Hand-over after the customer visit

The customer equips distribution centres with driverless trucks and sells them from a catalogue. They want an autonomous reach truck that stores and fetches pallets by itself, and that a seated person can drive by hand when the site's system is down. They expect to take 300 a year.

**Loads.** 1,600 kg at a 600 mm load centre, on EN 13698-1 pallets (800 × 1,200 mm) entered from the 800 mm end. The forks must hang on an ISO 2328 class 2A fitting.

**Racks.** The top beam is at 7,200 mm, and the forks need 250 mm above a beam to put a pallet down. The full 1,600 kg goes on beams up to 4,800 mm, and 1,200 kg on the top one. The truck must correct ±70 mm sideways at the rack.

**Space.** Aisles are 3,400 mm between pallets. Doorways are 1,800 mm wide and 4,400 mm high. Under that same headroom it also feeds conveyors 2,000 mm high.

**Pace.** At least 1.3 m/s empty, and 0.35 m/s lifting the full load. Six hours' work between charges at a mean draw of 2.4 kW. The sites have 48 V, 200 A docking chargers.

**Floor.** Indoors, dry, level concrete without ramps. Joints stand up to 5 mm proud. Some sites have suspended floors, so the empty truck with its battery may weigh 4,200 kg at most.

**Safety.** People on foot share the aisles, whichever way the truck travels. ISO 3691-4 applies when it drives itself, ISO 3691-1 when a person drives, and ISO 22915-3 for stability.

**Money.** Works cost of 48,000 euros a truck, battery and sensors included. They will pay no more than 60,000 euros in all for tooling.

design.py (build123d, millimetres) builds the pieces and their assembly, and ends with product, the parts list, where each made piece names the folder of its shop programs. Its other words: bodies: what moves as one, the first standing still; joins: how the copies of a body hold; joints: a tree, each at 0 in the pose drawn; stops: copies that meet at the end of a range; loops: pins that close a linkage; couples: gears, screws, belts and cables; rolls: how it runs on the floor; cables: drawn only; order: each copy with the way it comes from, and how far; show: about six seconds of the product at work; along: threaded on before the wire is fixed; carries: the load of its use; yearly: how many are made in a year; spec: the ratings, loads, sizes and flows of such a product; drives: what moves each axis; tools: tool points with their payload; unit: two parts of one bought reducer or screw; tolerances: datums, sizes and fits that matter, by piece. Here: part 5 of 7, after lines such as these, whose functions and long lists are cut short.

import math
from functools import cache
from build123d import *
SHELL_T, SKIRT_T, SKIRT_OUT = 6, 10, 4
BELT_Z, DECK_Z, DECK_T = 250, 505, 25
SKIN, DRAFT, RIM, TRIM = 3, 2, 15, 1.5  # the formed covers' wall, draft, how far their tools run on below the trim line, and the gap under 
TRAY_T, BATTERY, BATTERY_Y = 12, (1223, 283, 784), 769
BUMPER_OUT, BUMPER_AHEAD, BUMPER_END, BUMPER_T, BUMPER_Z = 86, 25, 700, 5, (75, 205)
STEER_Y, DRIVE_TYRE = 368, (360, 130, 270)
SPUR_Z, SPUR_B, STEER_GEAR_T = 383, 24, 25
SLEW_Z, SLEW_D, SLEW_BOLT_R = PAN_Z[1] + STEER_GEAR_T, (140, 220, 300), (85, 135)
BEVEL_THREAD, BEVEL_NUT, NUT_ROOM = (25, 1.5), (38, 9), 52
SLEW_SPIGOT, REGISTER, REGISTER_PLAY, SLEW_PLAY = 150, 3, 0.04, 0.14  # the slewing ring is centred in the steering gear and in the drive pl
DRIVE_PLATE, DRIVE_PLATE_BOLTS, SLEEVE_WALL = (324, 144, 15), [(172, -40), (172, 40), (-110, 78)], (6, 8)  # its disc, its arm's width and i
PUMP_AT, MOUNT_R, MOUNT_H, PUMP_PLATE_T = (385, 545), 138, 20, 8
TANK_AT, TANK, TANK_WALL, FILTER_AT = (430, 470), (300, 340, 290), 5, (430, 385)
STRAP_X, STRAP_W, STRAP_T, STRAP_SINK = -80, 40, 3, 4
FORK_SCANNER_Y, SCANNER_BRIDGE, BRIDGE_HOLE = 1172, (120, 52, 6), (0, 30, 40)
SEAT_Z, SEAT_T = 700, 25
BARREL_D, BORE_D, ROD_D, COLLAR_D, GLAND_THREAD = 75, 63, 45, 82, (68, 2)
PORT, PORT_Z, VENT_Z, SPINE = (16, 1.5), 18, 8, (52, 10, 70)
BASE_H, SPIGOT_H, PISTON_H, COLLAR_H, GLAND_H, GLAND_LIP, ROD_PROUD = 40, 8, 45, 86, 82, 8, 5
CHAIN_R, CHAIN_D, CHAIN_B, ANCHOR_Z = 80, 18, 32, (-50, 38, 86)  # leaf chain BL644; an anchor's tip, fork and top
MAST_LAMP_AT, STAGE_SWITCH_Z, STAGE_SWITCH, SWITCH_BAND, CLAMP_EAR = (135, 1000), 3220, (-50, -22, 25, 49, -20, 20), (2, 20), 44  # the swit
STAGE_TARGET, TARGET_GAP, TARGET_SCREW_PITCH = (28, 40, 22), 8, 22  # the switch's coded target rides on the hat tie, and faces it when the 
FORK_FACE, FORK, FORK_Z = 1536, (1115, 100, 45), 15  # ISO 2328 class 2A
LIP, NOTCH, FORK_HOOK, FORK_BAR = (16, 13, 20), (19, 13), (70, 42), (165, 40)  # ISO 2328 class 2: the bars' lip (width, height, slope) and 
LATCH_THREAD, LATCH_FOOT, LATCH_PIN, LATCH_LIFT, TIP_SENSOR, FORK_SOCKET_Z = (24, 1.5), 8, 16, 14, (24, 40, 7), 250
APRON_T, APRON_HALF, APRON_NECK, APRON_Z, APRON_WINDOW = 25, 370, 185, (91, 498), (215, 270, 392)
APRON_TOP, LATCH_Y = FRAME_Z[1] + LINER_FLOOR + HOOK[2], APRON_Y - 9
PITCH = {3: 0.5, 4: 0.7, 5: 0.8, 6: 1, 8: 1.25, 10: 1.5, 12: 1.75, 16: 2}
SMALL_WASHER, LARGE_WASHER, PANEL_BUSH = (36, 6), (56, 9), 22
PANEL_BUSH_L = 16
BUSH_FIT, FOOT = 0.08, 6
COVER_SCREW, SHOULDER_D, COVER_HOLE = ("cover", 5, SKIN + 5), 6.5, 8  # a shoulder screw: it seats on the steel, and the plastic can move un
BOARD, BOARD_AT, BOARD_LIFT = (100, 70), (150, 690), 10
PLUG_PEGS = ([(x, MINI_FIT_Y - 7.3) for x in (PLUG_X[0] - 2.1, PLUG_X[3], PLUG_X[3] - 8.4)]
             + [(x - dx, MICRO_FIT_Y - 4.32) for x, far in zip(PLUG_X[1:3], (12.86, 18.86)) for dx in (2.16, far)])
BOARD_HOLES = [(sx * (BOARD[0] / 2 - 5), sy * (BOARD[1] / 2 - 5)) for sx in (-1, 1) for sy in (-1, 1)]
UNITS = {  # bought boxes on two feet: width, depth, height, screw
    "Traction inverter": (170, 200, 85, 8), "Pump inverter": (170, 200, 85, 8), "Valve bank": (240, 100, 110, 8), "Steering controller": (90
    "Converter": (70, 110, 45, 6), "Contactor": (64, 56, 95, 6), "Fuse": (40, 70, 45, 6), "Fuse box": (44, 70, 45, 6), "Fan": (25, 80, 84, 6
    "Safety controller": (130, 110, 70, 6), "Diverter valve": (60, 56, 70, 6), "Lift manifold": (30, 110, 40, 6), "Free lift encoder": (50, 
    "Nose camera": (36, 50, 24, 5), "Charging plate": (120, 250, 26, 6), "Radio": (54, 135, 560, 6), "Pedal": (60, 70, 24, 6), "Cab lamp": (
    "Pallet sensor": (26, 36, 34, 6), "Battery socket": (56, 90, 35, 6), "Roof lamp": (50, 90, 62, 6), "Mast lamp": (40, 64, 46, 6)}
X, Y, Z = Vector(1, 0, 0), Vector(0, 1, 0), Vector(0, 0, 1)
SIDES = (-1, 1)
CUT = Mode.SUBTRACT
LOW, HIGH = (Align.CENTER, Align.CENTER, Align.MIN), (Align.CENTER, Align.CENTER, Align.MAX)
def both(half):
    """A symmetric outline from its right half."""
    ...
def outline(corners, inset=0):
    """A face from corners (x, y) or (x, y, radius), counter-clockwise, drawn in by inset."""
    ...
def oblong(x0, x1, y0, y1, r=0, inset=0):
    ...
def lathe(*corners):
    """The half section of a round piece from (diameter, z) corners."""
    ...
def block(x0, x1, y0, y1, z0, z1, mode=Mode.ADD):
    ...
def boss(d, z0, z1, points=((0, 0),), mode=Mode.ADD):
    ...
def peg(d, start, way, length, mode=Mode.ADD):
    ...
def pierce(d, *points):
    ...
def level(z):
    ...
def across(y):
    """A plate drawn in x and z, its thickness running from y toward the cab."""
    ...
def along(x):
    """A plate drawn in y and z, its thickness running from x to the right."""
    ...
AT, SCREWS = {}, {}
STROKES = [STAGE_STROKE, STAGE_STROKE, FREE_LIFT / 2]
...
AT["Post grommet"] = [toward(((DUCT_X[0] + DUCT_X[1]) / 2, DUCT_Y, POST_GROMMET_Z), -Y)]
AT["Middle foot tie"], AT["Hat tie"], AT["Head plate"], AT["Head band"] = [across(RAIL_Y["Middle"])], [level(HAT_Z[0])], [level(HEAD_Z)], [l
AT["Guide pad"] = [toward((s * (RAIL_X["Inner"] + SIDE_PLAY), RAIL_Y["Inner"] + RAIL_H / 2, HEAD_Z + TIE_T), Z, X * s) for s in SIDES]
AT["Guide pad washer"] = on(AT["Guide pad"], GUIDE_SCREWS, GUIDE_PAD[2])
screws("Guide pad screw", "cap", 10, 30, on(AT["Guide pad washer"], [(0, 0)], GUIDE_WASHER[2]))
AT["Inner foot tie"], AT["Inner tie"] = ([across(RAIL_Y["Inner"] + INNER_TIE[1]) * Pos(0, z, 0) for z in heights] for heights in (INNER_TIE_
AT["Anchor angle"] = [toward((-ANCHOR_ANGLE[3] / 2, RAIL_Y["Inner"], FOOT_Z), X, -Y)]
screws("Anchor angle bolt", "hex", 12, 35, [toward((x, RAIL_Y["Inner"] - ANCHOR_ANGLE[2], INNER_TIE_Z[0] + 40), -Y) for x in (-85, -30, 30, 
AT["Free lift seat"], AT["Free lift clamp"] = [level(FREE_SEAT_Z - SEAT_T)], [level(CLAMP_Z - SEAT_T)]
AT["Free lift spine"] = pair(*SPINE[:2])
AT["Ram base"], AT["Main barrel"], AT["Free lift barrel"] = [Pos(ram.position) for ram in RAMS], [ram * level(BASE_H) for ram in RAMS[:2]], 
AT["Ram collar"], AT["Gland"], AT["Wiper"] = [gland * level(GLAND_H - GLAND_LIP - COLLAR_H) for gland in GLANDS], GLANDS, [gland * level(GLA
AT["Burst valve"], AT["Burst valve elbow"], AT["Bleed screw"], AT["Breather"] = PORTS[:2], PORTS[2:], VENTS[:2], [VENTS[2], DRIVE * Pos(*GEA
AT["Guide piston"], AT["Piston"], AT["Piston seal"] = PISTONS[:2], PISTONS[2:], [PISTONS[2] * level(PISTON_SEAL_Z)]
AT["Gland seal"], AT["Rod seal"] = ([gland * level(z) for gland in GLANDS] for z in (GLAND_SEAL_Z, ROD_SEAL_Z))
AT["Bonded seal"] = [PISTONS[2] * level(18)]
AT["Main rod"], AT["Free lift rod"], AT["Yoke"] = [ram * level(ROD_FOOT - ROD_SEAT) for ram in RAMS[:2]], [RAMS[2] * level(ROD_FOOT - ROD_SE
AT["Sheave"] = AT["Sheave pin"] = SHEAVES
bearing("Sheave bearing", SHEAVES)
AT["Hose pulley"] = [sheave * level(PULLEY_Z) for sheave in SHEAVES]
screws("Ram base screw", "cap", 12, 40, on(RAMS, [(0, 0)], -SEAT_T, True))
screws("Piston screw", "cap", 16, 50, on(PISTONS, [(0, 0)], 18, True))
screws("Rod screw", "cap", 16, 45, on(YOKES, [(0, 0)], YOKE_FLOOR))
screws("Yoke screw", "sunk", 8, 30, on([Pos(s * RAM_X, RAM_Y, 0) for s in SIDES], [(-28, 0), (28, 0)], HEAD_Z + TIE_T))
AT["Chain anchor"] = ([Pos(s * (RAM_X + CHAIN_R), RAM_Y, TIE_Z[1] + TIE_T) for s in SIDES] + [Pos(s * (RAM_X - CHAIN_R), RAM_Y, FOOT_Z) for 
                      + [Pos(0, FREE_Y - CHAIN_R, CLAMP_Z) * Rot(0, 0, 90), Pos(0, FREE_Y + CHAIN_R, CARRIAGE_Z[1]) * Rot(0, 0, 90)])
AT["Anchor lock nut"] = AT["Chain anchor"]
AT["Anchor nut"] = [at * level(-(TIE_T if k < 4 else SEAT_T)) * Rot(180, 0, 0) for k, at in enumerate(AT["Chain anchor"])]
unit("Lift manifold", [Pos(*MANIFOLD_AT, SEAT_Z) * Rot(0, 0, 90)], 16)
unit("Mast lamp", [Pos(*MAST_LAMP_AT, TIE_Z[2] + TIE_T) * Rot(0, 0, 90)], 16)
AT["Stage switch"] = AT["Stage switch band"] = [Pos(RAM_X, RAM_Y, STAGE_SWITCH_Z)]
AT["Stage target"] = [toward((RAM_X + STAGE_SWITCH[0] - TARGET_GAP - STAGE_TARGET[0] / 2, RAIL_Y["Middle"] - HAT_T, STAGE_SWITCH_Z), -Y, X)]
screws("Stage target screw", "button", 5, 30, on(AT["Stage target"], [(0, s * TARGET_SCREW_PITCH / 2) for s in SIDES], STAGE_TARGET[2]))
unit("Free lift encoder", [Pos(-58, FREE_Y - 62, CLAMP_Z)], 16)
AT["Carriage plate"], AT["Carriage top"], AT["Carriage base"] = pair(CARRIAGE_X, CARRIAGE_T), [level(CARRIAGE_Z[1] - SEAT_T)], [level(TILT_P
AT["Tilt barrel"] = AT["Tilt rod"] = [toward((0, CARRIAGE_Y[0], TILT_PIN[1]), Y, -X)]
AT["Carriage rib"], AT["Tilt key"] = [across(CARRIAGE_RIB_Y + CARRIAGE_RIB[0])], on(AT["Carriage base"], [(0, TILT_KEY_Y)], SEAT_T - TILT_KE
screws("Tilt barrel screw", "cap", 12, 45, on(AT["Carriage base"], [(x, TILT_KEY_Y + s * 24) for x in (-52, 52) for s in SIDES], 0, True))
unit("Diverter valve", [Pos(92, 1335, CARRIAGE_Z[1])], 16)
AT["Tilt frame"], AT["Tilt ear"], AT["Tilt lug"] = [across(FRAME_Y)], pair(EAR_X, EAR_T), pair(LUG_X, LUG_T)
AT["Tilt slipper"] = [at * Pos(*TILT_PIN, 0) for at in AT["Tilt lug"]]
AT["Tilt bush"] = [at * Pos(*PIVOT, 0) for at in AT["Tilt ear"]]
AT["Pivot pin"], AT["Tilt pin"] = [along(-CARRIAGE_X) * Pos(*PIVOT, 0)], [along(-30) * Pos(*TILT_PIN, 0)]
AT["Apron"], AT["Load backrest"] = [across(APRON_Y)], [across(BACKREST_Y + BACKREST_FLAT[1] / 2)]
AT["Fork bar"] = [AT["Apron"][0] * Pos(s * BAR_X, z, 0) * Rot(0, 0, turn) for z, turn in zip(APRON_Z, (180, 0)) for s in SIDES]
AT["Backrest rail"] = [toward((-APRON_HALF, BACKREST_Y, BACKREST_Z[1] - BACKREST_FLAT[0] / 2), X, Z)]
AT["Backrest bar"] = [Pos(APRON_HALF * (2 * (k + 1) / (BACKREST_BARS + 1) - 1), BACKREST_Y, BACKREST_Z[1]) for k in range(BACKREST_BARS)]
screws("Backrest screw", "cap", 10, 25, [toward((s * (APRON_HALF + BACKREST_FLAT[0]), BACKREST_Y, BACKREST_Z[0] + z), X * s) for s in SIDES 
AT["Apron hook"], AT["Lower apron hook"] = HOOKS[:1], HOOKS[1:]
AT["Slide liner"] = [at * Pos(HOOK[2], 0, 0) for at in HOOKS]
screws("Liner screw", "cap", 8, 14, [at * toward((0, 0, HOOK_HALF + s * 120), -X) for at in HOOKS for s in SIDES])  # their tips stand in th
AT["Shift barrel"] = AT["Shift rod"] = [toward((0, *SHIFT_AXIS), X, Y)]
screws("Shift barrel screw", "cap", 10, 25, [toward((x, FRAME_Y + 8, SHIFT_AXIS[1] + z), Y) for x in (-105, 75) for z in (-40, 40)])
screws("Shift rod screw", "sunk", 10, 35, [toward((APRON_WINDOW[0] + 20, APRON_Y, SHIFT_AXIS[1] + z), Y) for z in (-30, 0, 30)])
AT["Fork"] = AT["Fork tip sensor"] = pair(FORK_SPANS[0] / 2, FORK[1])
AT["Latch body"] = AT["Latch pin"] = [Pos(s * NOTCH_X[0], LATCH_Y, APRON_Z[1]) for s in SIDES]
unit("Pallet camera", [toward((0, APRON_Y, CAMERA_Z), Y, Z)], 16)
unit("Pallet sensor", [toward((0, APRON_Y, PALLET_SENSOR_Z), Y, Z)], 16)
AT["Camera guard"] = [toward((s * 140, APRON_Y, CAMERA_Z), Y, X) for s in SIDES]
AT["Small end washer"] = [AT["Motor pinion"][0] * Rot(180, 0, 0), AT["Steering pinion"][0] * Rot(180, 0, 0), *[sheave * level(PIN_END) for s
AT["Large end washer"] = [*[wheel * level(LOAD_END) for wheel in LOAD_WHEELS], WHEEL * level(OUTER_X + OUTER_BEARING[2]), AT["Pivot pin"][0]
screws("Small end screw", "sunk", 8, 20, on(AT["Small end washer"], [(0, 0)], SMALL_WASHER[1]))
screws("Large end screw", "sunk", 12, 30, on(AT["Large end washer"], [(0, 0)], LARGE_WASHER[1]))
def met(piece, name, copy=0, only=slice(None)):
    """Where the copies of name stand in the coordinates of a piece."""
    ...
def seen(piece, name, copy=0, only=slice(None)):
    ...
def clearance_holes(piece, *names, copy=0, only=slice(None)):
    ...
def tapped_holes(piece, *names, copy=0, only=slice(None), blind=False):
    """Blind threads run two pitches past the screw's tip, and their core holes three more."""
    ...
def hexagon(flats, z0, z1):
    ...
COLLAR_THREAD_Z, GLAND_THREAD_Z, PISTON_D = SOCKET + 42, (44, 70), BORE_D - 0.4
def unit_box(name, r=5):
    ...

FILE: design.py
@cache
def make_diverter_valve():
    with BuildPart() as p:
        w, d, h = unit_box("Diverter valve")
        peg(32, (w / 2, 0, 40), X, 14)
    return p.part


@cache
def make_lift_manifold():
    with BuildPart() as p:
        unit_box("Lift manifold", 3)
    return p.part


@cache
def make_free_lift_encoder():
    with BuildPart() as p:
        w, d, h = unit_box("Free lift encoder")
        boss(10, h, h + 12, [(15, 12)])
    return p.part


def camera(name):
    with BuildPart() as p:
        w, d, h = unit_box(name)
        boss(w / 2, h - 2, h, [(0, -d / 4), (0, d / 4)], CUT)
    return p.part


@cache
def make_pallet_camera():
    return camera("Pallet camera")


@cache
def make_nose_camera():
    return camera("Nose camera")


@cache
def make_pallet_sensor():
    return camera("Pallet sensor")


@cache
def make_charging_plate():
    with BuildPart() as p:
        w, d, h = unit_box("Charging plate")
        for y in (-60, 60):
            extrude(level(h - 2) * oblong(-45, 45, y - 30, y + 30, 5), 2, mode=CUT)
    return p.part


@cache
def make_radio():
    with BuildPart() as p:
        w, d, h = unit_box("Radio", 12)
        fillet(p.edges().group_by(Axis.Z)[-1], 10)
    return p.part


@cache
def make_cab_lamp():
    with BuildPart() as p:
        unit_box("Cab lamp", 8)
    return p.part


@cache
def make_roof_lamp():
    with BuildPart() as p:
        unit_box("Roof lamp", 10)
        fillet(p.faces().sort_by(Axis.Z)[-1].edges(), 6)
    return p.part


@cache
def make_mast_lamp():
    with BuildPart() as p:
        w, d, h = unit_box("Mast lamp")
        peg(h - 12, (-w / 2, -10, h / 2), -X, 4)
    return p.part


def clamp_half(side):
    t, w = SWITCH_BAND
    boss(BARREL_D + 2 * t, -w / 2, w / 2)
    block(0, side * t, -CLAMP_EAR - 5, CLAMP_EAR + 5, -w / 2, w / 2)
    block(0, -side * BARREL_D, -BARREL_D, BARREL_D, -w, w, CUT)
    boss(BARREL_D, *STAGE_SWITCH[4:], mode=CUT)


@cache
def make_stage_switch():
    with BuildPart() as p:
        block(*STAGE_SWITCH)
        clamp_half(-1)
    return p.part


@cache
def make_stage_switch_band():
    with BuildPart() as p:
        clamp_half(1)
        for s in SIDES:  # screw heads
            peg(7, (SWITCH_BAND[0], s * CLAMP_EAR, 0), X, 4)
    return p.part


@cache
def make_stage_target():
    with BuildPart() as p:
        Box(*STAGE_TARGET, align=LOW)
        clearance_holes("Stage target", "Stage target screw")
    return p.part


@cache
def make_pedal():
    with BuildPart() as p:
        unit_box("Pedal")
        extrude(across(30) * outline([(28, 24), (-40, 104, 4), (-50, 95, 4), (10, 24)]), 60, dir=-Y)
    return p.part


@cache
def make_lidar():
    with BuildPart() as p:
        revolve(lathe((0, 0), (94, 0), (94, 36), (90, 36), (90, 84, 42), (0, 84)), Axis.Z)
        boss(11, 5, 84, seen("Lidar", "Lidar screw"), CUT)
        clearance_holes("Lidar", "Lidar screw")
    return p.part


@cache
def make_corner_sensor():
    with BuildPart() as p:
        extrude(oblong(-12, 12, -36, 36, 10), 5)
        block(-8, 8, -14, 14, 5, 100)
        with Locations(Pos(28, 0, 112) * Rot(0, -30, 0)):
            Box(76, 34, 32)
        clearance_holes("Corner sensor", "Corner sensor screw")
    return p.part


@cache
def make_beacon():
    with BuildPart() as p:
        extrude(oblong(-12, 12, -38, 38, 10), 5)
        revolve(lathe((0, 0), (38, 0), (38, 66, 16), (0, 66)), Axis.Z)
        clearance_holes("Beacon", "Beacon screw")
    return p.part


@cache
def make_battery():
    w, d, h = BATTERY
    with BuildPart() as p:
        extrude(oblong(-w / 2, w / 2, -d / 2, d / 2, 8), h)
        block(-w / 2 + 12, w / 2 - 12, -d / 2 + 12, d / 2 - 12, h - 6, h, CUT)
        for s in SIDES:  # the changing trolley's hook goes in here
            peg(30, (s * w / 2, 0, 100), X * -s, 25, CUT)
        tapped_holes("Battery", "Battery bolt", "Battery socket screw", blind=True)
    return p.part


@cache
def make_battery_socket():
    with BuildPart() as p:
        w, d, h = unit_box("Battery socket")
        block(6 - w / 2, w / 2 - 6, 6 - d / 2, d / 2 - 6, 10, h, CUT)
    return p.part


@cache
def make_battery_plug():
    w, d, h, _ = UNITS["Battery socket"]
    with BuildPart() as p:  # pulled upward by its handle, from the right side, without a tool; the outer one is the truck's disconnect, the inner one the charging plate's
        block(6 - w / 2, w / 2 - 6, 6 - d / 2, d / 2 - 6, 11, h)
        extrude(level(h) * oblong(-w / 2, w / 2, -d / 2, d / 2, 5), 50)
        extrude(along(-8) * (oblong(-d / 2, d / 2, h + 30, h + 95, 14) - oblong(-d / 2, d / 2, h + 30, h + 95, 14, 9)), 16, dir=X)
    return p.part


@cache
def make_driver_board():
    with BuildPart() as p:
        with BuildSketch():
            Rectangle(*BOARD)
            pierce(3.2, *BOARD_HOLES)
            pierce(3, *PLUG_PEGS)
        extrude(amount=1.6)
    return p.part


@cache
def make_board_standoff():
    with BuildPart() as p:
        with BuildSketch():
            RegularPolygon(2.75, 6, major_radius=False)
        extrude(amount=BOARD_LIFT)
        boss(3, -6, 0)
        boss(3, BOARD_LIFT - 6, BOARD_LIFT, mode=CUT)
    return p.part


COVER_PLAN, COVER_H = (-BOARD[0] / 2 - 6, BOARD[0] / 2 + 6, -BOARD[1] / 2 - 6, BOARD[1] / 2 + 6, 7), 45


def board_cover_body():
    with BuildPart() as p:
        extrude(oblong(*COVER_PLAN), COVER_H, taper=3)
        extrude(oblong(COVER_PLAN[0] - 18, COVER_PLAN[1] + 18, -10, 10, 6), SKIN)
    return p.part


@cache
def make_board_cover():
    with BuildPart() as p:
        add(board_cover_body())
        extrude(oblong(*COVER_PLAN, 2.5), COVER_H - 2.5, taper=3, mode=CUT)
        fillet(p.edges().filter_by_position(Axis.Z, COVER_H - 2.6, COVER_H - 2.4), 1.2)
        extrude(across(COVER_PLAN[2] + 5) * outline(both([(46, 0), (44, 36, 3)])), 6, dir=-Y, mode=CUT)  # cable way
        clearance_holes("Board cover", "Board cover screw")
    return p.part


# ================================================================ standard screws and nuts
STANDARD = {"cap": "ISO4762 M", "hex": "ISO4017 M", "button": "ISO7380 M", "sunk": "ISO10642 M"}


@cache
def make_screw(kind, d, length):
    with BuildPart() as p:
        boss(d, -length, 0)
        if kind == "cap":
            boss({3: 5.5, 5: 8.5, 6: 10, 8: 13, 10: 16, 12: 18, 16: 24}[d], 0, d)
        elif kind == "hex":
            with BuildSketch():
                RegularPolygon(0.75 * d, 6, major_radius=False)
            extrude(amount=0.625 * d)
        elif kind == "sunk":
            Cone(d / 2, 1.12 * d, 0.62 * d, align=HIGH)
        elif kind == "cover":
            revolve(lathe((0, d - length), (SHOULDER_D, d - length), (SHOULDER_D, 0), (12, 0), (12, 0.55 * d, 0.3 * d), (0, 0.55 * d)), Axis.Z)
        else:
            revolve(lathe((0, 0), (1.75 * d, 0), (1.75 * d, 0.55 * d, 0.45 * d), (0, 0.55 * d)), Axis.Z)
        if kind != "hex":
            with BuildSketch(Plane.XY.offset({"cap": d, "sunk": 0}.get(kind, 0.55 * d))):
                RegularPolygon(0.33 * d, 6, major_radius=False)
            extrude(amount=-0.4 * d, mode=CUT)
    return p.part


def nut_m16(h):
    with BuildPart() as p:
        hexagon(24, 0, h)
        boss(16, 0, h, mode=CUT)
    return p.part


@cache
def make_anchor_nut():
    return nut_m16(14.8)


@cache
def make_anchor_lock_nut():
    return nut_m16(8)


# ================================================================ what the product is made of
S235, S355, IRON = "mild steel S235", "structural steel S355", "cast iron"
BLACK, RED, GREY = "#1b1b1d paint", "#e0141e paint", "#38393c paint"
MADE = {
    (S355, BLACK): ["Belly plate", "Deck", "Drive plate", "Bulkhead", "Battery tray", "Left post", "Right post", "Post web", "Guard beam", "Guard arm", "Guard rear beam", "Guard slat", "Roof plate", "Leg spar", "Reach rail", "Leg box", "Load axle", "Gear pan",
                    "Reach floor", "Reach side plate", "Reach cross plate", "Reach box top", "Reach lug", "Mast cheek", "Roller stub", "Carriage plate", "Carriage top", "Carriage rib", "Carriage base", "Tilt frame", "Tilt ear", "Tilt lug", "Apron", "Apron hook",
                    "Lower apron hook", "Fork bar", "Track bar", "Reach stop", "Upper reach ear", "Lower reach ear", "Scanner shoe", "Shoe web", "Console arm", "Console brace"],
    (S355, GREY): ["Outer rail", "Left middle rail", "Right middle rail", "Left inner rail", "Right inner rail", "Outer tie", "Top tie", "Ram seat", "Tie corner", "Middle foot tie", "Hat tie", "Head plate", "Head band", "Inner foot tie", "Inner tie",
                   "Anchor angle", "Free lift seat", "Free lift clamp", "Free lift spine", "Ram base", "Main barrel", "Free lift barrel", "Ram collar", "Yoke", "Foot stiffener", "Lower stiffener", "Upper stiffener", "Seat gusset"],
    (S235, BLACK): ["Skirt", "Side trim", "Hood pillar", "Seat pillar", "Lidar pedestal", "Keypad bracket", "Battery lid", "Floor plate", "Skid", "Fender", "Scanner arm", "Scanner guard", "Scanner cap", "Bumper band", "Bumper plate",
                    "Bumper pad", "Bumper rib", "Pump plate", "Tank strap", "Load backrest", "Backrest rail", "Backrest bar", "Camera guard", "Scanner bridge", "Post cover", "Screen post"],
    (S235, GREY): ["Riser", "Encoder post", "Encoder plate", "Duct post", "Cable duct", "Duct tie", "Duct head"],
    (S235, RED): ["Red shell", "Left door", "Right door"],
    (IRON, BLACK): ["Ballast", "Gear column", "Gear cover", "Load hub", "Drive hub"],
    ("ductile iron", "blackened steel"): ["Gland", "Piston", "Guide piston"],
    ("steel C45", "blackened steel"): ["Steering gear", "Seal runner", "Traction sleeve", "Steering sleeve", "Sheave", "Load spacer", "Small end washer", "Large end washer"],
    ("alloy steel 42CrMo4", "blackened steel"): ["Wheel shaft", "Sheave pin", "Pivot pin"],
    ("case-hardening steel 16MnCr5", "steel"): ["Spur wheel", "Motor pinion", "Steering pinion"],
    ("hardened shaft steel", "chrome"): ["Main rod", "Free lift rod"],
    ("phosphor bronze", "bronze"): ["Tilt bush", "Tilt slipper", "Guide pad"],
    ("acetal (POM)", "black plastic"): ["Hose pulley", "Slide liner"],
    ("ABS", "#1f1f21 plastic"): ["Motor cover", "Console", "Battery hood"],
    ("ABS", "#3c3d40 plastic"): ["Roof hood"],
    ("PC", "#d9e4e8 plastic"): ["Mast screen"],
    ("ABS", "#2a2a2c plastic"): ["Keypad housing", "Board cover"],
    ("HDPE", "white plastic"): ["Tank"],
    ("rubber", "black rubber"): ["Floor mat"],
    ("FR4", "green"): ["Driver board"],
}
STEEL, ALUMINIUM, PLASTIC = "steel C45", "aluminium 6061-T6", "ABS"
BOUGHT = {  # name in the catalogue: {piece: (finish, material, grams)}; the pump, its motor and the fan turn inside, where nothing is drawn
    "polyurethane press-on tyre 360 x 130 on steel band": {"Drive tyre": ("#242424 plastic", "TPU", 5600), "Drive tyre band": ("steel", STEEL, 7100)},
    "polyurethane press-on tyre 285 x 100 on steel band": {"Load tyre": ("#b86a24 plastic", "TPU", 2350), "Load tyre band": ("steel", STEEL, 4500)},
    "deep groove ball bearing 6309-2RS": {"Load bearing inner ring": ("steel", STEEL, 330), "Load bearing outer ring": ("steel", STEEL, 510)},
    "taper roller bearing 30210": {"Snout bearing inner ring": ("steel", STEEL, 330), "Snout bearing outer ring": ("steel", STEEL, 210)},
    "taper roller bearing 30208": {"Cover bearing inner ring": ("steel", STEEL, 260), "Cover bearing outer ring": ("steel", STEEL, 160)},
    "paired taper roller bearing 2 x 33007 with spacers": {"Bevel bearing inner ring": ("steel", STEEL, 440), "Bevel bearing outer ring": ("steel", STEEL, 380)},
    "self-locking shaft nut KMK 5, M25 x 1.5": {"Bevel nut": ("steel", STEEL, 35)},
    "full-complement cylindrical roller bearing SL04 5006, wide inner ring": {"Sheave bearing inner ring": ("steel", STEEL, 190), "Sheave bearing outer ring": ("steel", STEEL, 180)},
    "crossed-roller slewing ring bearing 140 x 300 x 36, sealed": {"Slewing inner ring": ("steel", STEEL, 4800), "Slewing outer ring": ("steel", STEEL, 7100)},
    "mast guide roller bearing 60 x 107.7 x 31 for a welded stub, sealed, with side thrust roller": {"Roller": ("steel", STEEL, 950), "Roller inner ring": ("steel", STEEL, 600)},
    "spiral bevel reducer set 7:44, case-hardened, lapped pair": {"Crown wheel": ("steel", "case-hardening steel 16MnCr5", 5200), "Bevel shaft": ("steel", "case-hardening steel 16MnCr5", 1050)},
    "radial shaft seal 60 x 90 x 8": {"Wheel seal": ("black rubber", "rubber NBR", 40)},
    "radial shaft seal 60 x 75 x 8": {"Motor seal": ("black rubber", "rubber NBR", 20)},
    "O-ring 210 x 2.5, NBR 70": {"Lid seal": ("black rubber", "rubber NBR", 4)},
    "end cap seal 80 x 8": {"Cover plug": ("black rubber", "rubber NBR", 35)},
    "polyurethane U-seal for a rod, 45 x 55 x 8": {"Rod seal": ("blue rubber", "TPU", 6)},
    "polyurethane U-seal for a piston, 63 x 53 x 8": {"Piston seal": ("blue rubber", "TPU", 7)},
    "polyurethane U-seal, static, 63 x 53 x 8": {"Gland seal": ("blue rubber", "TPU", 7)},
    "metal-cased rod wiper 45 x 55 x 8": {"Wiper": ("black rubber", "rubber NBR", 12)},
    "bonded seal washer M16": {"Bonded seal": ("zinc steel", STEEL, 3)},
    "hose-burst valve, straight, M16 x 1.5 taper, 250 bar": {"Burst valve": ("zinc steel", STEEL, 70)},
    "hose-burst valve, elbow with two hose ports, M16 x 1.5 taper, 250 bar": {"Burst valve elbow": ("zinc steel", STEEL, 200)},
    "bleed screw M5, taper": {"Bleed screw": ("zinc steel", STEEL, 3)},
    "sintered breather M5": {"Breather": ("brass", "brass C360", 4)},
    "shim ring DIN 988 40 x 50 x 1": {"Bearing shim": ("steel", STEEL, 6)},
    "shim ring DIN 988 50 x 62 x 1": {"Crown shim": ("steel", STEEL, 8)},
    "shim ring DIN 988 35 x 45 x 1": {"Pinion shim": ("steel", STEEL, 5)},
    "shim rings DIN 988 60 x 75, pack of 0.1 to 1 thick": {"Roller shim": ("steel", STEEL, 25)},
    "grooved pin ISO 8740 16 x 35": {"Mast dowel": ("steel", STEEL, 55)},
    "shoulder screw ISO 7379 20 x 40, M16": {"Reach pin": ("blackened steel", "alloy steel 42CrMo4", 205)},
    "rubber buffer 20 x 10, M6 stud": {"Reach buffer": ("black rubber", "rubber NR", 9)},
    "forged fork arm ISO 2330, class 2A, 100 x 45 x 1115, proof-loaded, with photoelectric tip sensor 24 V": {"Fork": (BLACK, "alloy steel 42CrMo4", 51000), "Fork tip sensor": ("black plastic", "PC", 10)},
    "spring-loaded index plunger M24 x 1.5, pin 16, stroke 14": {"Latch body": ("zinc steel", STEEL, 85), "Latch pin": ("zinc steel", STEEL, 180)},
    "hardened dowel pin ISO 8734 20 x 60": {"Tilt pin": ("steel", "bearing steel 100Cr6", 146)},
    "parallel key DIN 6885 A 8 x 7 x 32": {"Gear key": ("steel", STEEL, 13)},
    "parallel key DIN 6885 A 20 x 12 x 125": {"Tilt key": ("steel", STEEL, 227)},
    "AC traction motor 48 V 6.5 kW 1600 rpm with bearing encoder": {"Traction stator": ("black paint", STEEL, 21000), "Traction end shield": ("aluminium", ALUMINIUM, 3000), "Traction rotor": ("steel", STEEL, 13500)},
    "spring-applied disc brake 24 V 50 N m": {"Brake": ("steel", STEEL, 4000)},
    "steering servo motor 48 V 600 W, geared 40:1, with absolute encoder and holding brake": {"Steering motor": ("aluminium", ALUMINIUM, 10000), "Steering shaft": ("steel", STEEL, 900)},
    "AC pump motor 48 V 14 kW with encoder": {"Pump motor": ("black paint", STEEL, 44000), "Pump end shield": ("aluminium", ALUMINIUM, 4000)},
    "hydraulic gear pump 19 cc 210 bar": {"Pump": ("aluminium", ALUMINIUM, 3800)},
    "rubber bobbin mount 38 x 20 M8": {"Rubber mount": ("black rubber", "rubber NR", 70)},
    "return filter with filler and breather": {"Return filter": ("#c0281e plastic", "PA6-GF30", 700)},
    "proportional valve bank, 4 spring-centred spools, 24 V, normally shut lock valve, relief valve 190 bar, 2 pressure sensors and 2 load sensors 4-20 mA": {"Valve bank": ("steel", STEEL, 14000)},
    "hydraulic manifold with lowering-speed limiter, 250 bar": {"Lift manifold": ("steel", STEEL, 900)},
    "6/2 solenoid diverter valve 24 V with CAN I/O module": {"Diverter valve": ("steel", STEEL, 1800)},
    "double-acting hydraulic cylinder 40/25 x 534, cushioned, ball flange and spherical rod eye, with linear position encoder":
        {"Reach barrel": ("black paint", STEEL, 4300), "Reach rod": ("chrome", STEEL, 3000), "Reach mount": ("black paint", STEEL, 600)},
    "hydraulic block cylinder 70/30 x 36 with cross keyway and linear position encoder": {"Tilt barrel": ("black paint", STEEL, 6500), "Tilt rod": ("chrome", STEEL, 1200)},
    "double-acting hydraulic cylinder 45/22 x 160 with linear position encoder": {"Shift barrel": ("black paint", STEEL, 1700), "Shift rod": ("chrome", STEEL, 1500)},
    "leaf chain anchor bolt M16 for BL644": {"Chain anchor": ("blackened steel", "alloy steel 42CrMo4", 350)},
    "draw-wire absolute encoder 5 m, CANopen Safety": {"Height encoder": (GREY, ALUMINIUM, 3000)},
    "draw-wire absolute encoder 1.5 m with 650 mm wire extension, CANopen Safety": {"Free lift encoder": ("black plastic", ALUMINIUM, 450)},
    "LiFePO4 traction battery 48 V 400 Ah in ballasted steel case, with BMS protection, fuse, thermistors and a switched charge port": {"Battery": ("#2a2a2c paint", S235, 750000)},
    "AC traction inverter 48 V 450 A with precharge, safe torque off and brake output": {"Traction inverter": ("black plastic", ALUMINIUM, 4000)},
    "AC pump inverter 48 V 550 A with precharge and safe torque off": {"Pump inverter": ("black plastic", ALUMINIUM, 4000)},
    "steering motor controller 48 V 45 A": {"Steering controller": ("black plastic", ALUMINIUM, 900)},
    "isolated DC converter 48 V to 24 V 400 W": {"Converter": ("aluminium", ALUMINIUM, 700)},
    "main contactor 48 V 600 A, 24 V coil, mirror contact": {"Contactor": ("black plastic", "PA6-GF30 V0", 1100)},
    "fuse 500 A in holder": {"Fuse": ("black plastic", "PA6-GF30 V0", 200)},
    "fuse box 58 V, 50 A, 15 A and 5 A, with minus bar": {"Fuse box": ("black plastic", "PA6-GF30 V0", 150)},
    "battery connector pair DIN 43589, 320 A lasting, for 50 to 95 mm2, with coding pin and pull handle": {"Battery socket": ("black plastic", "PA6-GF30 V0", 450), "Battery plug": ("black plastic", "PA6-GF30 V0", 600)},
    "key switch 48 V 10 A, 22 mm": {"Key switch": ("#f2c80f plastic", "PA6", 70)},
    "inductive safety switch M12 x 1, 24 V": {"Steering switch": ("steel", "stainless steel 304", 45)},
    "pallet-present photoelectric sensor 24 V": {"Pallet sensor": ("black plastic", PLASTIC, 60)},
    "fan 80 mm 24 V 6 W with thermostat, guards and foot": {"Fan": ("black plastic", "PBT-GF30", 160)},
    "horn 24 V 1.5 A": {"Horn": ("black paint", STEEL, 300)},
    "fanless navigation computer 24 V 60 W with inertial sensor": {"Computer": ("aluminium", ALUMINIUM, 2800)},
    "safety controller 24 V, SIL 3, with CANopen Safety and four analogue inputs": {"Safety controller": ("yellow plastic", PLASTIC, 700)},
    "3D lidar 24 V with window dome": {"Lidar": ("#8a8c90 plastic", "PC", 600)},
    "safety laser scanner 24 V, low": {"Front scanner": ("black plastic", "PC", 700)},
    "safety laser scanner 24 V, low, hanging": {"Fork scanner": ("black plastic", "PC", 700)},
    "safety laser scanner 24 V, tall": {"Side scanner": ("#c8c8c8 plastic", "PC", 1200)},
    "stereo camera 24 V, short": {"Nose camera": ("black plastic", ALUMINIUM, 120)},
    "pallet-finding 3D camera 24 V": {"Pallet camera": ("black plastic", ALUMINIUM, 300)},
    "overhead photoelectric sensor 24 V on stalk": {"Corner sensor": ("#2a2a2c plastic", PLASTIC, 250)},
    "LED warning beacon 24 V 3 W": {"Beacon": ("#d8d8d8 plastic", "PC", 90)},
    "LED cab lamp 24 V 2 W": {"Cab lamp": ("white plastic", "PC", 50)},
    "LED roof lamp 24 V 5 W": {"Roof lamp": ("#b4b4bc plastic", "PC", 130)},
    "LED warning spot 24 V 6 W": {"Mast lamp": ("#5a5b5f paint", ALUMINIUM, 200)},
    "transponder-coded safety switch 24 V, on within 12 and off beyond 20, with two-screw pipe clip for a 75 tube": {"Stage switch": ("#2a2a2c plastic", "PBT-GF30", 90), "Stage switch band": ("steel", "stainless steel 304", 65)},
    "coded target for a transponder safety switch": {"Stage target": ("#2a2a2c plastic", "PBT-GF30", 30)},
    "edge protector, rubber U-profile for 4 mm sheet, self-adhesive": {"Trim bead": ("#4a4b4e rubber", "rubber EPDM", 85)},
    "wireless client with antennas in radome, 24 V": {"Radio": ("#38393c plastic", "ASA", 1800)},
    "charging contact plate 48 V 200 A": {"Charging plate": ("black plastic", "PA6-GF30 V0", 1500)},
    "safety edge, rubber profile 30 x 14, self-adhesive": {"Safety edge": ("black rubber", "rubber EPDM", 800)},
    "electronic pedal with Hall sensor": {"Pedal": ("black plastic", "PA6-GF30", 450)},
    "suspension seat with belt and seat switch": {"Seat base": ("#232325 plastic", STEEL, 12000), "Seat cushion": ("#232325 plastic", "PVC", 3500), "Seat back": ("#232325 plastic", "PVC", 5500), "Seat side": ("#2c2c2e plastic", PLASTIC, 1200)},
    "steer-by-wire hand wheel with encoder and friction brake": {"Steering sensor": ("black plastic", "PA6-GF30", 400), "Steering wheel": ("#232325 plastic", "PA6-GF30", 450)},
    "two-axis joystick, CAN": {"Joystick": ("black plastic", "PA6-GF30", 200)},
    "colour display 3.5 inch, CAN": {"Display": ("black plastic", PLASTIC, 200)},
    "emergency stop button, 22 mm": {"Cab stop button": ("red plastic", "PA6", 60)},
    "illuminated push button, 22 mm": {"Keypad button": ("#e4e4e4 plastic", "PC", 45)},
    "emergency stop button in enclosure": {"Stop box": ("black plastic", "PC", 150), "Stop lid": ("#f2c80f plastic", "PC", 50), "Stop button": ("#c8101a plastic", "PA6", 40)},
    "ribbed tube plug, rectangular": {"Post plug": ("black plastic", "HDPE", 9)},
    "open cable bushing for a 22 mm hole": {"Cable bushing": ("black plastic", "PA6", 2)},
    "edge grommet for 10 mm plate, endless": {"Edge trim": ("black rubber", "rubber EPDM", 32)},
    "grommet for a 32 mm hose": {"Tank grommet": ("black rubber", "rubber NBR", 6)},
    "blanking grommet for a 25 mm hole in 2 mm sheet": {"Post grommet": ("black rubber", "rubber EPDM", 7)},
    "twin cable cleat for 5 and 10 mm cables": {"Duct cleat": ("black plastic", "PA6", 200)},
    "compression limiter 14 x 10.5 x 3": {"Seat sleeve": ("zinc steel", STEEL, 1.6)},
    "compression limiter 8 x 5.3 x 3": {"Lidar sleeve": ("zinc steel", STEEL, 0.66)},
    "diamond locating pin 8 x 24, hardened, shank ground r6": {"Diamond pin": ("steel", STEEL, 7.5)},
    "lock nut M22 x 1.5": {"Panel nut": ("black plastic", "PA6", 3)},
    "brass standoff M3 x 10, male and female": {"Board standoff": ("brass", "brass C360", 2)},
}
CATALOGUE = {"Pan dowel": "ISO2338 8x24", "Oil plug": "ISO4026 M12x12", "Pillar stud": "ISO4026 M12x30", "Anchor nut": "ISO4032 M16", "Anchor lock nut": "ISO4035 M16", "Cover seal": "ORING 202x3",
             "Neck seal": "ORING 62x3", "Screw seal": "ORING 14x2", "Guide pad washer": "ISO7089 M10"}


def thread(d, z0, z1, male=False, pitch=None):
    return {"male": male, "d": d, "pitch": pitch or PITCH[d], "from": [0, 0, z0], "to": [0, 0, z1]}

def tapped(piece, name, start, only=slice(None)):
    """The threads of a bought piece, which the screws enter so far below their heads."""
    _, d, length = SCREWS[name]
    return [{"male": False, "d": d, "pitch": PITCH[d], "from": list((at * level(-start)).position), "to": list((at * level(-length - 2 * PITCH[d])).position)} for at in met(piece, name, only=only)]


THREADS = {
    "Slewing outer ring": tapped("Slewing outer ring", "Outer slewing screw", DECK_T + DRIVE_PLATE[2] - REGISTER), "Traction end shield": tapped("Traction end shield", "Brake screw", 46),
    "Traction rotor": tapped("Traction rotor", "Small end screw", 6.5, slice(1)), "Steering shaft": tapped("Steering shaft", "Small end screw", 6.5, slice(1, 2)),
    "Bevel shaft": [thread(BEVEL_THREAD[0], SPUR_Z + SPUR_B - BEVEL_NUT[1] - 2, SPUR_Z + SPUR_B + 1, True, BEVEL_THREAD[1])], "Bevel nut": [thread(BEVEL_THREAD[0], 0, BEVEL_NUT[1], pitch=BEVEL_THREAD[1])],
    "Steering switch": [thread(12, 0, SLEW_Z + 2 - DECK_Z, True, 1)], "Reach pin": [thread(16, 0, -22, True)], "Reach buffer": [thread(6, 0, -10, True)],
    "Shift rod": tapped("Shift rod", "Shift rod screw", APRON_T), "Fork scanner": tapped("Fork scanner", "Fork scanner screw", SCANNER_BRIDGE[2]),
    "Latch body": [thread(LATCH_THREAD[0], FORK_HOOK[1], LATCH_FOOT, True, LATCH_THREAD[1])],
    "Fork": [{**thread(LATCH_THREAD[0], 0, 0, pitch=LATCH_THREAD[1]), "from": [LATCH_Y, APRON_Z[1] + FORK_HOOK[1], FORK[1] / 2], "to": [LATCH_Y, APRON_Z[1], FORK[1] / 2]}],
    "Pump motor": tapped("Pump motor", "Pump motor screw", PUMP_PLATE_T) + tapped("Pump motor", "Pump screw", 14),
    "Tilt barrel": tapped("Tilt barrel", "Tilt barrel screw", SEAT_T), "Height encoder": tapped("Height encoder", "Height encoder screw", 8), "Battery": tapped("Battery", "Battery bolt", TRAY_T) + tapped("Battery", "Battery socket screw", FOOT),
    "Front scanner": tapped("Front scanner", "Front scanner screw", BUMPER_T), "Side scanner": tapped("Side scanner", "Side scanner screw", 5, slice(2)), "Stop box": tapped("Stop box", "Stop box screw", SHELL_T, slice(2)),
    "Rubber mount": [thread(8, 0, -16, True), thread(8, MOUNT_H, MOUNT_H - 9)], "Board standoff": [thread(3, 0, -6, True), thread(3, BOARD_LIFT, BOARD_LIFT - 6)], "Chain anchor": [thread(16, ANCHOR_Z[1], ANCHOR_Z[0], True)],
    **{name: [thread(PORT[0], 2, -12, True, PORT[1])] for name in ("Burst valve", "Burst valve elbow")}, **{name: [thread(5, 1, -5, True)] for name in ("Bleed screw", "Breather")},
    "Ram base": [{**thread(PORT[0], 0, 0, pitch=PORT[1]), "from": [0, -BARREL_D / 2, PORT_Z], "to": [0, 15 - BARREL_D / 2, PORT_Z]}],
    "Panel nut": [thread(PANEL_BUSH, 0, 6, pitch=1.5)], **{name: [thread(PANEL_BUSH, 0, -PANEL_BUSH_L, True, 1.5)] for name in PANEL_UNITS},
    "Gland": [thread(GLAND_THREAD[0], *GLAND_THREAD_Z, True, GLAND_THREAD[1])], "Ram collar": [thread(GLAND_THREAD[0], COLLAR_H, COLLAR_THREAD_Z, pitch=GLAND_THREAD[1])],
}
PIECES = {name: {"folder": name.lower().replace(" ", "_"), "material": material, "finish": finish} for (material, finish), names in MADE.items() for name in names}
PIECES |= {name: {"bought": bought, "finish": finish, "material": material, "grams": grams} for bought, parts in BOUGHT.items() for name, (finish, material, grams) in parts.items()}
PIECES |= {name: {"bought": bought} for name, bought in CATALOGUE.items()}
PIECES |= {name: {"bought": f"{STANDARD[kind]}{d}x{length}", "finish": "blackened steel"} for name, (kind, d, length) in SCREWS.items() if kind in STANDARD}
PIECES |= {name: {"bought": f"shoulder screw for plastic covers M5 x 5, shoulder 6.5 x {length - d}", "finish": "blackened steel", "material": STEEL, "grams": 4, "threads": [thread(d, d - length, -length, True)]}
           for name, (kind, d, length) in SCREWS.items() if kind == "cover"}
for name, threads in THREADS.items():
    PIECES[name]["threads"] = threads


def copies(names):
    """ "Roller 1-4, Deck, Yoke 3" as a list of copies; a name alone stands for all its copies."""
    out = []
    for item in names.split(", "):
        name, _, last = item.rpartition(" ")
        first, _, end = last.partition("-")
        out += [f"{name}-{k}" for k in range(int(first), int(end or first) + 1)] if first.isdigit() else [f"{item}-{k + 1}" for k in range(len(AT[item]))]
    return out


def placed(copy):
    name, _, number = copy.rpartition("-")
    return AT[name][int(number) - 1]


def join(how, names, hosts):
    """Each copy to its host, the copies shared out evenly among the hosts."""
    a, b = copies(names), copies(hosts)
    return [[a[k * len(a) // max(len(a), len(b))], b[k * len(b) // max(len(a), len(b))], how] for k in range(max(len(a), len(b)))]


def weld(names, *hosts):
    return [joined for host in hosts for joined in join("weld", names, host)]


def rams(k):
    """What stands still, and what rises, of lift cylinder k, and its sheave."""
    barrel_, rod, head = ((f"Main barrel {k}, Burst valve {k}, Bleed screw {k}", f"Main rod {k}", f"Guide piston {k}") if k < 3 else ("Free lift barrel, Burst valve elbow, Breather 1", "Free lift rod", "Piston, Piston seal, Bonded seal"))
    return (f"Ram base {k}, {barrel_}, Ram collar {k}, Gland {k}, Gland seal {k}, Rod seal {k}, Wiper {k}, Ram base screw {k}",
            f"{rod}, {head}, Piston screw {k}, Rod screw {k}, Yoke {k}, Sheave pin {k}, Sheave bearing inner ring {k}, Small end washer {k + 2}, Small end screw {k + 2}",
            f"Sheave {k}, Sheave bearing outer ring {k}")


BODIES = {
    "frame": "Belly plate",
    "left load wheel": "Load hub 1, Load tyre 1, Load tyre band 1, Load bearing outer ring 1-2", "right load wheel": "Load hub 2, Load tyre 2, Load tyre band 2, Load bearing outer ring 3-4",
    "steering unit": "Gear column, Oil plug, Breather 2, Gear cover, Cover seal, Gear cover screw, Cover plug, Wheel seal, Snout bearing outer ring, Cover bearing outer ring, Bevel bearing outer ring, Gear pan, Neck seal, Screw seal, Lid seal, Motor seal, Neck screw, Pan dowel, Diamond pin, Steering gear, Pan screw, Slewing inner ring, Inner slewing screw",
    "drive wheel": "Drive tyre, Drive tyre band, Drive hub, Wheel bolt, Wheel shaft, Crown wheel, Bearing shim, Crown shim, Snout bearing inner ring, Cover bearing inner ring, Large end washer 3, Large end screw 3",
    "bevel shaft": "Bevel shaft, Bevel bearing inner ring, Pinion shim, Spur wheel, Bevel nut",
    "traction rotor": "Traction rotor, Seal runner, Motor pinion, Small end washer 1, Small end screw 1",
    "steering pinion": "Steering shaft, Steering pinion, Gear key, Small end washer 2, Small end screw 2",
    "hand wheel": "Steering wheel",
    "mast": "Reach floor, Reach side plate, Reach cross plate, Mast cheek, Reach lug, Reach box top, Reach rod, Upper reach ear, Lower reach ear, Reach pin, Scanner bridge, Cable bushing 6, Fork scanner, Fork scanner screw, Scanner shoe, Shoe web, Shoe screw, "
            "Roller stub 1-4, Roller shim 1-4, Roller inner ring 1-4, Mast bolt, Mast dowel, Foot stiffener, Lower stiffener, Upper stiffener, Seat gusset, Outer rail, Outer tie, Top tie, Ram seat, Tie corner, Riser, Post plug, Encoder post, Encoder plate, "
            f"Height encoder, Height encoder screw, Duct post, Cable duct, Duct tie, Duct head, Duct cleat, Duct cleat screw, Post grommet, Mast lamp, Mast lamp screw, Stage switch, Stage switch band, Lift manifold, Lift manifold screw, Chain anchor 1-2, Anchor nut 1-2, Anchor lock nut 1-2, {rams(1)[0]}, {rams(2)[0]}",
    "middle stage": f"Left middle rail, Right middle rail, Middle foot tie, Hat tie, Stage target, Stage target screw, Head plate, Head band, Guide pad, Guide pad washer, Guide pad screw, Roller stub 5-8, Roller shim 5-8, Roller inner ring 5-8, Yoke screw, {rams(1)[1]}, {rams(2)[1]}",
    "inner stage": "Left inner rail, Right inner rail, Inner foot tie, Inner tie, Anchor angle, Anchor angle bolt, Free lift seat, Free lift clamp, Free lift spine, Roller stub 9-12, Roller shim 9-12, Roller inner ring 9-12, Chain anchor 3-5, Anchor nut 3-5, Anchor lock nut 3-5, "
                   f"Free lift encoder, Free lift encoder screw, {rams(3)[0]}",
    "free lift head": rams(3)[1], "left sheave": rams(1)[2], "right sheave": rams(2)[2], "free lift sheave": rams(3)[2],
    "left pulley": "Hose pulley 1", "right pulley": "Hose pulley 2", "free lift pulley": "Hose pulley 3",
    "fork carriage": "Carriage plate, Carriage top, Carriage rib, Carriage base, Tilt key, Roller stub 13-16, Roller shim 13-16, Roller inner ring 13-16, Tilt barrel, Tilt barrel screw, Diverter valve, Diverter valve screw, Chain anchor 6, Anchor nut 6, Anchor lock nut 6, Pivot pin, Large end washer 4, Large end screw 4",
    "tilt rod": "Tilt rod", "tilt slippers": "Tilt slipper, Tilt pin",
    "tilt frame": "Tilt frame, Tilt ear, Tilt lug, Tilt bush, Shift barrel, Shift barrel screw",
    "apron": "Apron, Fork bar, Apron hook, Lower apron hook, Slide liner, Liner screw, Load backrest, Backrest rail, Backrest bar, Backrest screw, Shift rod, Shift rod screw, Pallet camera, Pallet camera screw, Camera guard, Pallet sensor, Pallet sensor screw",
    "left fork": "Fork 1, Fork tip sensor 1, Latch body 1", "right fork": "Fork 2, Fork tip sensor 2, Latch body 2", "left latch": "Latch pin 1", "right latch": "Latch pin 2",
    **{f"roller {k + 1}": f"Roller {k + 1}" for k in range(len(AT["Roller"]))},
}

# Welds are MAG: fillets, and a single-bevel weld at each ram base, backed by its spigot. No weld lies in a bore.
# Bought dowels, plugs, wipers and lip seals come oversize, and the bevel shaft with its own bearing seat; they are drawn at their nominal sizes
JOINS = [
    *weld("Skirt, Bulkhead, Skid", "Belly plate"), *weld("Red shell, Bulkhead", "Skirt"), *weld("Deck", "Red shell", "Bulkhead"), *weld("Left post, Right post, Side trim", "Deck"),
    *weld("Left post, Right post", "Red shell", "Post web", "Guard beam", "Guard arm", "Roof plate"), *weld("Guard arm", "Guard rear beam"), *weld("Guard slat", "Guard arm 1", "Guard arm 2"),
    *weld("Hood pillar, Lidar pedestal, Guard beam, Guard arm", "Roof plate"), *weld("Keypad bracket", "Left post"), *weld("Leg spar, Leg box, Reach rail, Battery tray, Battery lid", "Bulkhead"),
    *weld("Leg box", "Skirt"), *weld("Leg spar", "Reach rail", "Leg box", "Fender", "Load axle", "Battery tray"), *weld("Screen post", "Battery lid"), *weld("Scanner arm", "Leg box", "Scanner guard"), *weld("Scanner cap", "Scanner guard"),
    *weld("Bumper band, Bumper pad, Bumper rib", "Bumper plate 1", "Bumper plate 2"),
    *weld("Reach side plate, Reach cross plate, Mast cheek", "Reach floor"), *weld("Reach cross plate", "Reach side plate 1", "Reach side plate 2"), *weld("Reach lug, Reach box top", "Reach side plate, Reach side plate", "Mast cheek, Mast cheek"), *weld("Mast cheek", "Reach cross plate 2"),
    *weld("Roller stub", "Reach side plate, Left middle rail, Right middle rail, Left inner rail, Right inner rail, Carriage plate"),
    *weld("Outer tie, Top tie, Ram seat", "Outer rail 1", "Outer rail 2"), *weld("Tie corner", "Outer tie 2", "Top tie"), *weld("Riser", "Outer tie 1-2"), *weld("Encoder post", "Outer tie 1", "Encoder plate"),
    *weld("Duct tie, Duct head", "Outer rail 1", "Duct post", "Cable duct"),
    *weld("Middle foot tie, Hat tie, Head plate", "Left middle rail", "Right middle rail"), *weld("Head band", "Head plate"),
    *weld("Inner foot tie, Inner tie", "Left inner rail", "Right inner rail"), *weld("Free lift seat, Free lift clamp", "Inner tie 1-2"), *weld("Free lift spine", "Free lift seat", "Free lift clamp", "Inner tie 2"),
    *weld("Main barrel, Free lift barrel", "Ram base", "Ram collar"),
    *weld("Carriage top, Carriage rib, Carriage base", "Carriage plate 1", "Carriage plate 2"), *weld("Carriage rib", "Carriage top"), *weld("Tilt ear, Tilt lug", "Tilt frame"), *weld("Fork bar, Apron hook, Lower apron hook, Camera guard", "Apron"),
    *weld("Backrest rail, Backrest bar", "Load backrest"), *weld("Backrest bar", "Backrest rail"),
    *weld("Console brace", "Console arm"), *weld("Shoe web", "Scanner shoe"),
    *weld("Track bar", "Leg spar", "Reach rail"), *weld("Reach lug", "Upper reach ear", "Lower reach ear"), *weld("Scanner bridge", "Reach floor", "Reach cross plate 2"),
    *weld("Outer rail", "Foot stiffener", "Lower stiffener", "Upper stiffener"), *weld("Foot stiffener, Lower stiffener, Seat gusset", "Ram seat"), *weld("Lower stiffener, Upper stiffener", "Outer tie 1"), *weld("Seat gusset", "Foot stiffener"),
    *join("press", "Roller inner ring", "Roller stub"), *join("press", "Mast dowel", "Mast cheek"), *join("press", "Mast dowel", "Outer rail"),
    *join("press", "Load tyre band, Drive tyre band", "Load hub, Drive hub"), *join("press", "Load bearing outer ring", "Load hub"), *join("press", "Load bearing inner ring", "Load axle"),

    *join("press", "Snout bearing inner ring, Cover bearing inner ring", "Wheel shaft"), *join("press", "Snout bearing outer ring, Bevel bearing outer ring, Wheel seal", "Gear column"),
    *join("press", "Cover bearing outer ring, Cover plug", "Gear cover"), *join("press", "Bevel bearing inner ring", "Bevel shaft"), *join("press", "Pan dowel, Diamond pin", "Gear pan"),
    *join("press", "Sheave bearing outer ring", "Sheave"), *join("press", "Sheave bearing inner ring", "Sheave pin"), *join("press", "Wiper", "Gland"), *join("press", "Tilt bush", "Tilt ear"), *join("press", "Tilt slipper", "Tilt pin"),
    *join("snap", "Return filter, Tank grommet", "Tank"), *join("snap", "Edge trim", "Bulkhead"), *join("glue", "Safety edge", "Bumper band"), *join("glue", "Trim bead", "Side trim"), *join("clamp", "Stage switch, Stage switch band", "Main barrel 2"), *join("rests", "Floor mat", "Floor plate"),
    *join("press", "Piston seal", "Piston"), *join("press", "Gland seal, Rod seal", "Gland, Gland"), *join("press", "Cover seal", "Gear cover"),  # they grip by their own stretch, in closed grooves
    *join("press", "Post plug", "Duct post"), *join("snap", "Post grommet", "Duct post"), *join("press", "Traction sleeve, Steering sleeve", "Drive plate"), *join("press", "Motor seal", "Steering gear"), *join("press", "Seal runner", "Traction rotor"),
    *join("snap", "Cable bushing", "Post web 2, Post web 2, Floor plate, Leg box 2, Keypad bracket, Scanner bridge, Right post, Right post, Leg box 1"),
]


# ================================================================ order of assembly
CAB_WAY, UNDER = 1400, (0, STEER_Y, None)  # the height at which things come into the cab, and the belly plate's hole


def put(names, way=None, travel=None):
    """One step a copy, but screws in a row that come the same way share one. Without a way it comes down its own z; "-z" is up its own z; "out" is from its own side of the truck, "in" from the middle."""
    steps = []
    for copy in copies(names):
        at, name = placed(copy), copy.rpartition("-")[0]
        own = (at * level(1)).position - at.position
        side = X * math.copysign(1, at.position.X)
        come = own if way is None else {"-z": -own, "out": side, "in": -side}[way] if isinstance(way, str) else way
        step = {"put": [copy], "from": [round(v, 5) for v in come], "travel": travel or (SCREWS[name][2] + 5 if name in SCREWS else 60)}
        if name in SCREWS and steps and steps[-1]["from"] == step["from"] and steps[-1]["travel"] == step["travel"]:
            steps[-1]["put"].append(copy)
        else:
            steps.append(step)
    return steps


def led(names, *spots, travel=None, way=None):
    """One step a copy: down its own z at the last, after coming by these spots (x, y, z; None: as it stands), nearest first."""
    steps = []
    for step in (put(copy.replace("-", " "), way, travel)[0] for copy in copies(names)):
        path = [Vector(step["from"]) * step["travel"]]
        here = placed(step["put"][0]).position + path[0]
        for spot in spots:
            there = Vector([h if s is None else s for h, s in zip(here, spot)])
            path, here = path + [there - here] * ((there - here).length > 0.1), there
        steps.append({"put": step["put"], "path": [[round(v, 3) for v in move] for move in path]})
    return steps


def lowered(names, travel=None):
    """In through the cab's open back, and down past the battery lid's edge."""
    under_lid = [(None, None, 900), (None, 620, None)]
    return [step for copy in copies(names) for step in led(copy.replace("-", " "), *under_lid * (placed(copy).position.Y > 660 and DECK_Z <= placed(copy).position.Z < 900 and placed(copy).position.X > -220), (None, None, CAB_WAY), travel=travel)]


def mounted(name):
    return lowered(f"{name}, {name} screw")


def together(names, way, travel):
    return [{"put": copies(names), "from": list(way), "travel": travel}]


def first(names):
    return [{"put": copies(names)}]


def moved(names, *path):
    return [{"put": [names] if names[0] == "@" else copies(names), "path": [list(move) for move in path]}]


def group(name, steps, way=None, travel=None):
    return [{"group": name, "steps": steps}] + ([{"put": ["@" + name], "from": list(way), "travel": travel}] if way else [])


def fitted(name, way=None, travel=None):
    return put(name, way, travel) + put(name + " screw")


def end_of(size, k):
    return put(f"{size} end washer {k}", travel=15) + put(f"{size} end screw {k}")


def rings(name, k=1):
    return f"{name} inner ring {k}, {name} outer ring {k}"


def rollers(start):
    return [step for k in range(start, start + 4) for step in put(f"Roller stub {k}, Roller shim {k}") + together(f"Roller inner ring {k}, Roller {k}", X * math.copysign(1, AT["Roller"][k - 1].position.X), 60)]


def panel(name, nut):
    return put(name, travel=20) + (console_nut(nut) if name in CONSOLE_UNITS else put(f"Panel nut {nut}", travel=15))


def console_nut(nut):
    """It comes in at the console's open end, under the arm's foot."""
    return led(f"Panel nut {nut}", (-440, None, 1215), (-560, None, 1070), (-750, None, None), travel=15)


def sprung_in(name, k=1):
    """A rubber ring that is stretched or folded into its place."""
    return [{"put": [f"{name}-{k}"], "in_place": "opened"}]


def anchors(*numbers, travel=60):
    return [step for k in numbers for step in group(f"anchor {k}", first(f"Chain anchor {k}") + put(f"Anchor lock nut {k}", -Z, 70), Z, travel) + put(f"Anchor nut {k}")]


def ram_steps(k):
    barrel_, rod = (f"Main barrel {k}", f"Main rod {k}") if k < 3 else ("Free lift barrel", "Free lift rod")
    pin = -Y if k < 3 else X
    head = put(f"Guide piston {k}", -Z) if k < 3 else put("Piston", -Z) + sprung_in("Piston seal") + put("Bonded seal", -Z, 30)
    return (first(barrel_) + put(f"Ram base {k}", -Z) + put(f"Ram collar {k}", Z)
            + group(f"rod {k}", first(rod) + head + put(f"Piston screw {k}"), Z, STROKES[k - 1] + 200)
            + group(f"gland {k}", first(f"Gland {k}") + sprung_in("Gland seal", k) + sprung_in("Rod seal", k) + put(f"Wiper {k}", Z, 30), Z, 120) + put(f"Yoke {k}", Z) + put(f"Rod screw {k}", Z, 260)
            + group(f"sheave {k}", first(f"Sheave {k}") + together(rings("Sheave bearing", k), pin, 50), Z.cross(pin), 140)
            + put(f"Sheave pin {k}", -pin, 115) + put(f"Hose pulley {k}", pin) + end_of("Small", k + 2))


def load_wheel_steps(k):
    out = X * SIDES[k - 1]
    return (group(f"load wheel {k}", first(f"Load hub {k}") + together(f"Load tyre band {k}, Load tyre {k}", out, 110) + together(rings("Load bearing", 2 * k - 1), -out, 40) + put(f"Load spacer {k}", out, 80)
                  + together(rings("Load bearing", 2 * k), out, 40), out, 120) + end_of("Large", k))


ORDER = [
    # the chassis is welded and painted
    *first("Belly plate"), *put("Skid", -Z), *put("Bulkhead", Y), *put("Skirt", -Y, 700), *put("Red shell", Z, 950), *put("Deck", Z, 750), *put("Side trim, Left post, Right post, Post web", Z, 900),
    *put("Guard beam", Z, 120), *put("Guard arm", Z, 120), *put("Guard rear beam, Guard slat", Z, 100), *put("Keypad bracket", X), *put("Roof plate, Hood pillar, Lidar pedestal", Z),
    *put("Leg spar", Y), *put("Load axle", "out", 120), *put("Reach rail, Track bar", "in"), *put("Leg box, Fender", "out", 140), *put("Battery tray", Y, 300), *put("Battery lid", Y, 300), *put("Screen post", Z),
    *put("Scanner arm, Scanner guard", "out"), *put("Scanner cap", Z),
    *put("Cable bushing 1", travel=12), *led("Cable bushing 2", (None, None, CAB_WAY), travel=250), *led("Cable bushing 4, Cable bushing 9", (None, None, -100), travel=12), *put("Cable bushing 5", travel=15), *lowered("Cable bushing 7-8", 60), *sprung_in("Edge trim"),
    *load_wheel_steps(1), *load_wheel_steps(2),
    *group("drive plate", first("Drive plate") + put("Traction sleeve, Steering sleeve", Z, 30)),  # it comes up through the belly aslant, and swings against the deck
    {"put": ["@drive plate"], "turn": {"at": [-DRIVE_PLATE[0] / 2, STEER_Y, DECK_Z - DECK_T], "axis": list(Y), "angle": 40}, "path": [[-25, 0, 0], [0, 0, -500]]}, *lowered("Drive plate screw"),
    # hydraulics and power electrics under the deck
    *group("tank", first("Tank") + put("Tank grommet", travel=15)), *moved("@tank", (0, 0, 2), (-TANK_AT[0], STEER_Y - TANK_AT[1], 0), (0, 0, -400)), *moved("Tank strap", (0, 0, 8), (-STRAP_X - TANK_AT[0], 0, 0), (0, STEER_Y - TANK_AT[1], 0), (0, 0, -400)), *led("Strap screw", (200, None, None), UNDER), *lowered("Return filter"),
    *moved("Valve bank", (-60, -320, 0), (0, 0, -450)), *led("Valve bank screw", (None, 500, None), UNDER, travel=200), *moved("Horn", (0, -360, 0), (0, 0, -500)), *led("Horn screw", UNDER, travel=200),
    *moved("Pump inverter", (0, -40, 0), (-20, 0, 0), (0, 0, 1100)), *lowered("Pump inverter screw", 150), *led("Traction inverter", (None, None, CAB_WAY), (-400, None, None), travel=40), *lowered("Traction inverter screw", 150),
    # the drive unit is built aside and lifted in
    *group("drive unit", [
        *first("Gear column"), *together(rings("Snout bearing"), -X, 60), *put("Crown shim, Wheel seal", -X, 30), *put("Wheel shaft", -X, 200),  # the cone is backed from the chamber while the shaft is pressed in
        *put("Crown wheel", X, 90), *put("Bearing shim", X, 40), *group("gear cover", first("Gear cover") + sprung_in("Cover seal"), X, 60), *put("Gear cover screw"), *together(rings("Cover bearing"), X, 60), *end_of("Large", 3), *put("Cover plug", X, 20),
        *group("bevel shaft", first("Bevel shaft") + put("Pinion shim", Z, 130) + together(rings("Bevel bearing"), Z, 130), Z, 140),
        *put("Neck seal, Screw seal", Z), *put("Gear pan", Z), *put("Neck screw"), *put("Spur wheel", Z), *put("Bevel nut", Z, 20), *put("Pan dowel, Diamond pin, Lid seal", Z), *put("Steering gear", Z), *put("Pan screw"), *put("Motor seal", Z, 20),
        *together("Slewing inner ring, Slewing outer ring", Z, 60), *put("Inner slewing screw"), *put("Oil plug, Breather 2", travel=20)], -Z, 500),
    *lowered("Outer slewing screw"), *lowered("Steering switch", 80),
    *group("drive wheel", first("Drive hub") + together("Drive tyre band, Drive tyre", -X, 140)), *moved("@drive wheel", (-112, 0, 0), (0, 0, -400)), *led("Wheel bolt", (None, None, -100), travel=60),
    *led("Ballast", (-380, 465, None), (None, None, CAB_WAY), travel=5), *lowered("Ballast bolt"),
    *group("traction motor", first("Traction stator, Traction end shield, Traction rotor") + put("Seal runner, Motor pinion", -Z) + end_of("Small", 1) + fitted("Brake"), Z, 900), *lowered("Traction motor screw"),
    *group("steering motor", first("Steering motor, Steering shaft") + put("Gear key", travel=20) + put("Steering pinion", -Z) + end_of("Small", 2), Z, 900), *lowered("Steering motor screw"),
    *lowered("Rubber mount"), *group("pump", first("Pump motor, Pump end shield") + put("Pump plate", -Z) + put("Pump motor screw") + fitted("Pump", -Z)), *moved("@pump", (0, 0, 300), (0, -40, 0), (0, 0, 600)), *lowered("Mount screw"),
    *mounted("Contactor"), *mounted("Fuse"), *mounted("Fuse box"), *mounted("Fan"), *mounted("Converter"), *mounted("Steering controller"), *lowered("Board standoff, Driver board, Board screw"), *mounted("Board cover"), *lowered("Pillar stud, Seat pillar"),
    # cab
    *group("floor", first("Floor plate") + put("Cable bushing 3", travel=12)), *moved("@floor", (0, 0, 320), (160, 0, 0)), *led("Floor screw 1-2", (None, None, CAB_WAY), (-400, None, None)), *lowered("Floor screw 3-4"), *moved("Floor mat", (0, 0, 320), (160, 0, 0)), *mounted("Pedal"), *moved("Motor cover", (0, 0, 300), (-300, 0, 0)), *lowered("Seat sleeve"),
    *together("Seat base, Seat cushion, Seat back, Seat side", Z, 500), *lowered("Seat screw"),
    *[step for k in (1, 2, 3, 4) for step in together(f"Stop box {k}, Stop lid {k}, Stop button {k}", (-X, X, Z, Z)[k - 1], 60)], *lowered("Stop box screw 1-4"), *put("Stop box screw 5-8"),
    *group("console", first("Console") + group("console frame", first("Console arm") + put("Console brace", Y, 100), -X, 420)
           + together("Steering sensor, Steering wheel", (AT["Steering wheel"][0] * level(1)).position - AT["Steering wheel"][0].position, 20) + console_nut(1) + panel("Joystick", 2) + panel("Display", 3) + panel("Key switch", 8), X, 150),
    *put("Console arm screw"), *lowered("Console screw", 150),
    *group("battery hood", first("Battery hood") + panel("Cab stop button", 4), Z, 300), *lowered("Battery hood screw"), *put("Mast screen", Z, 1000), *put("Screen screw"), *fitted("Radio"),
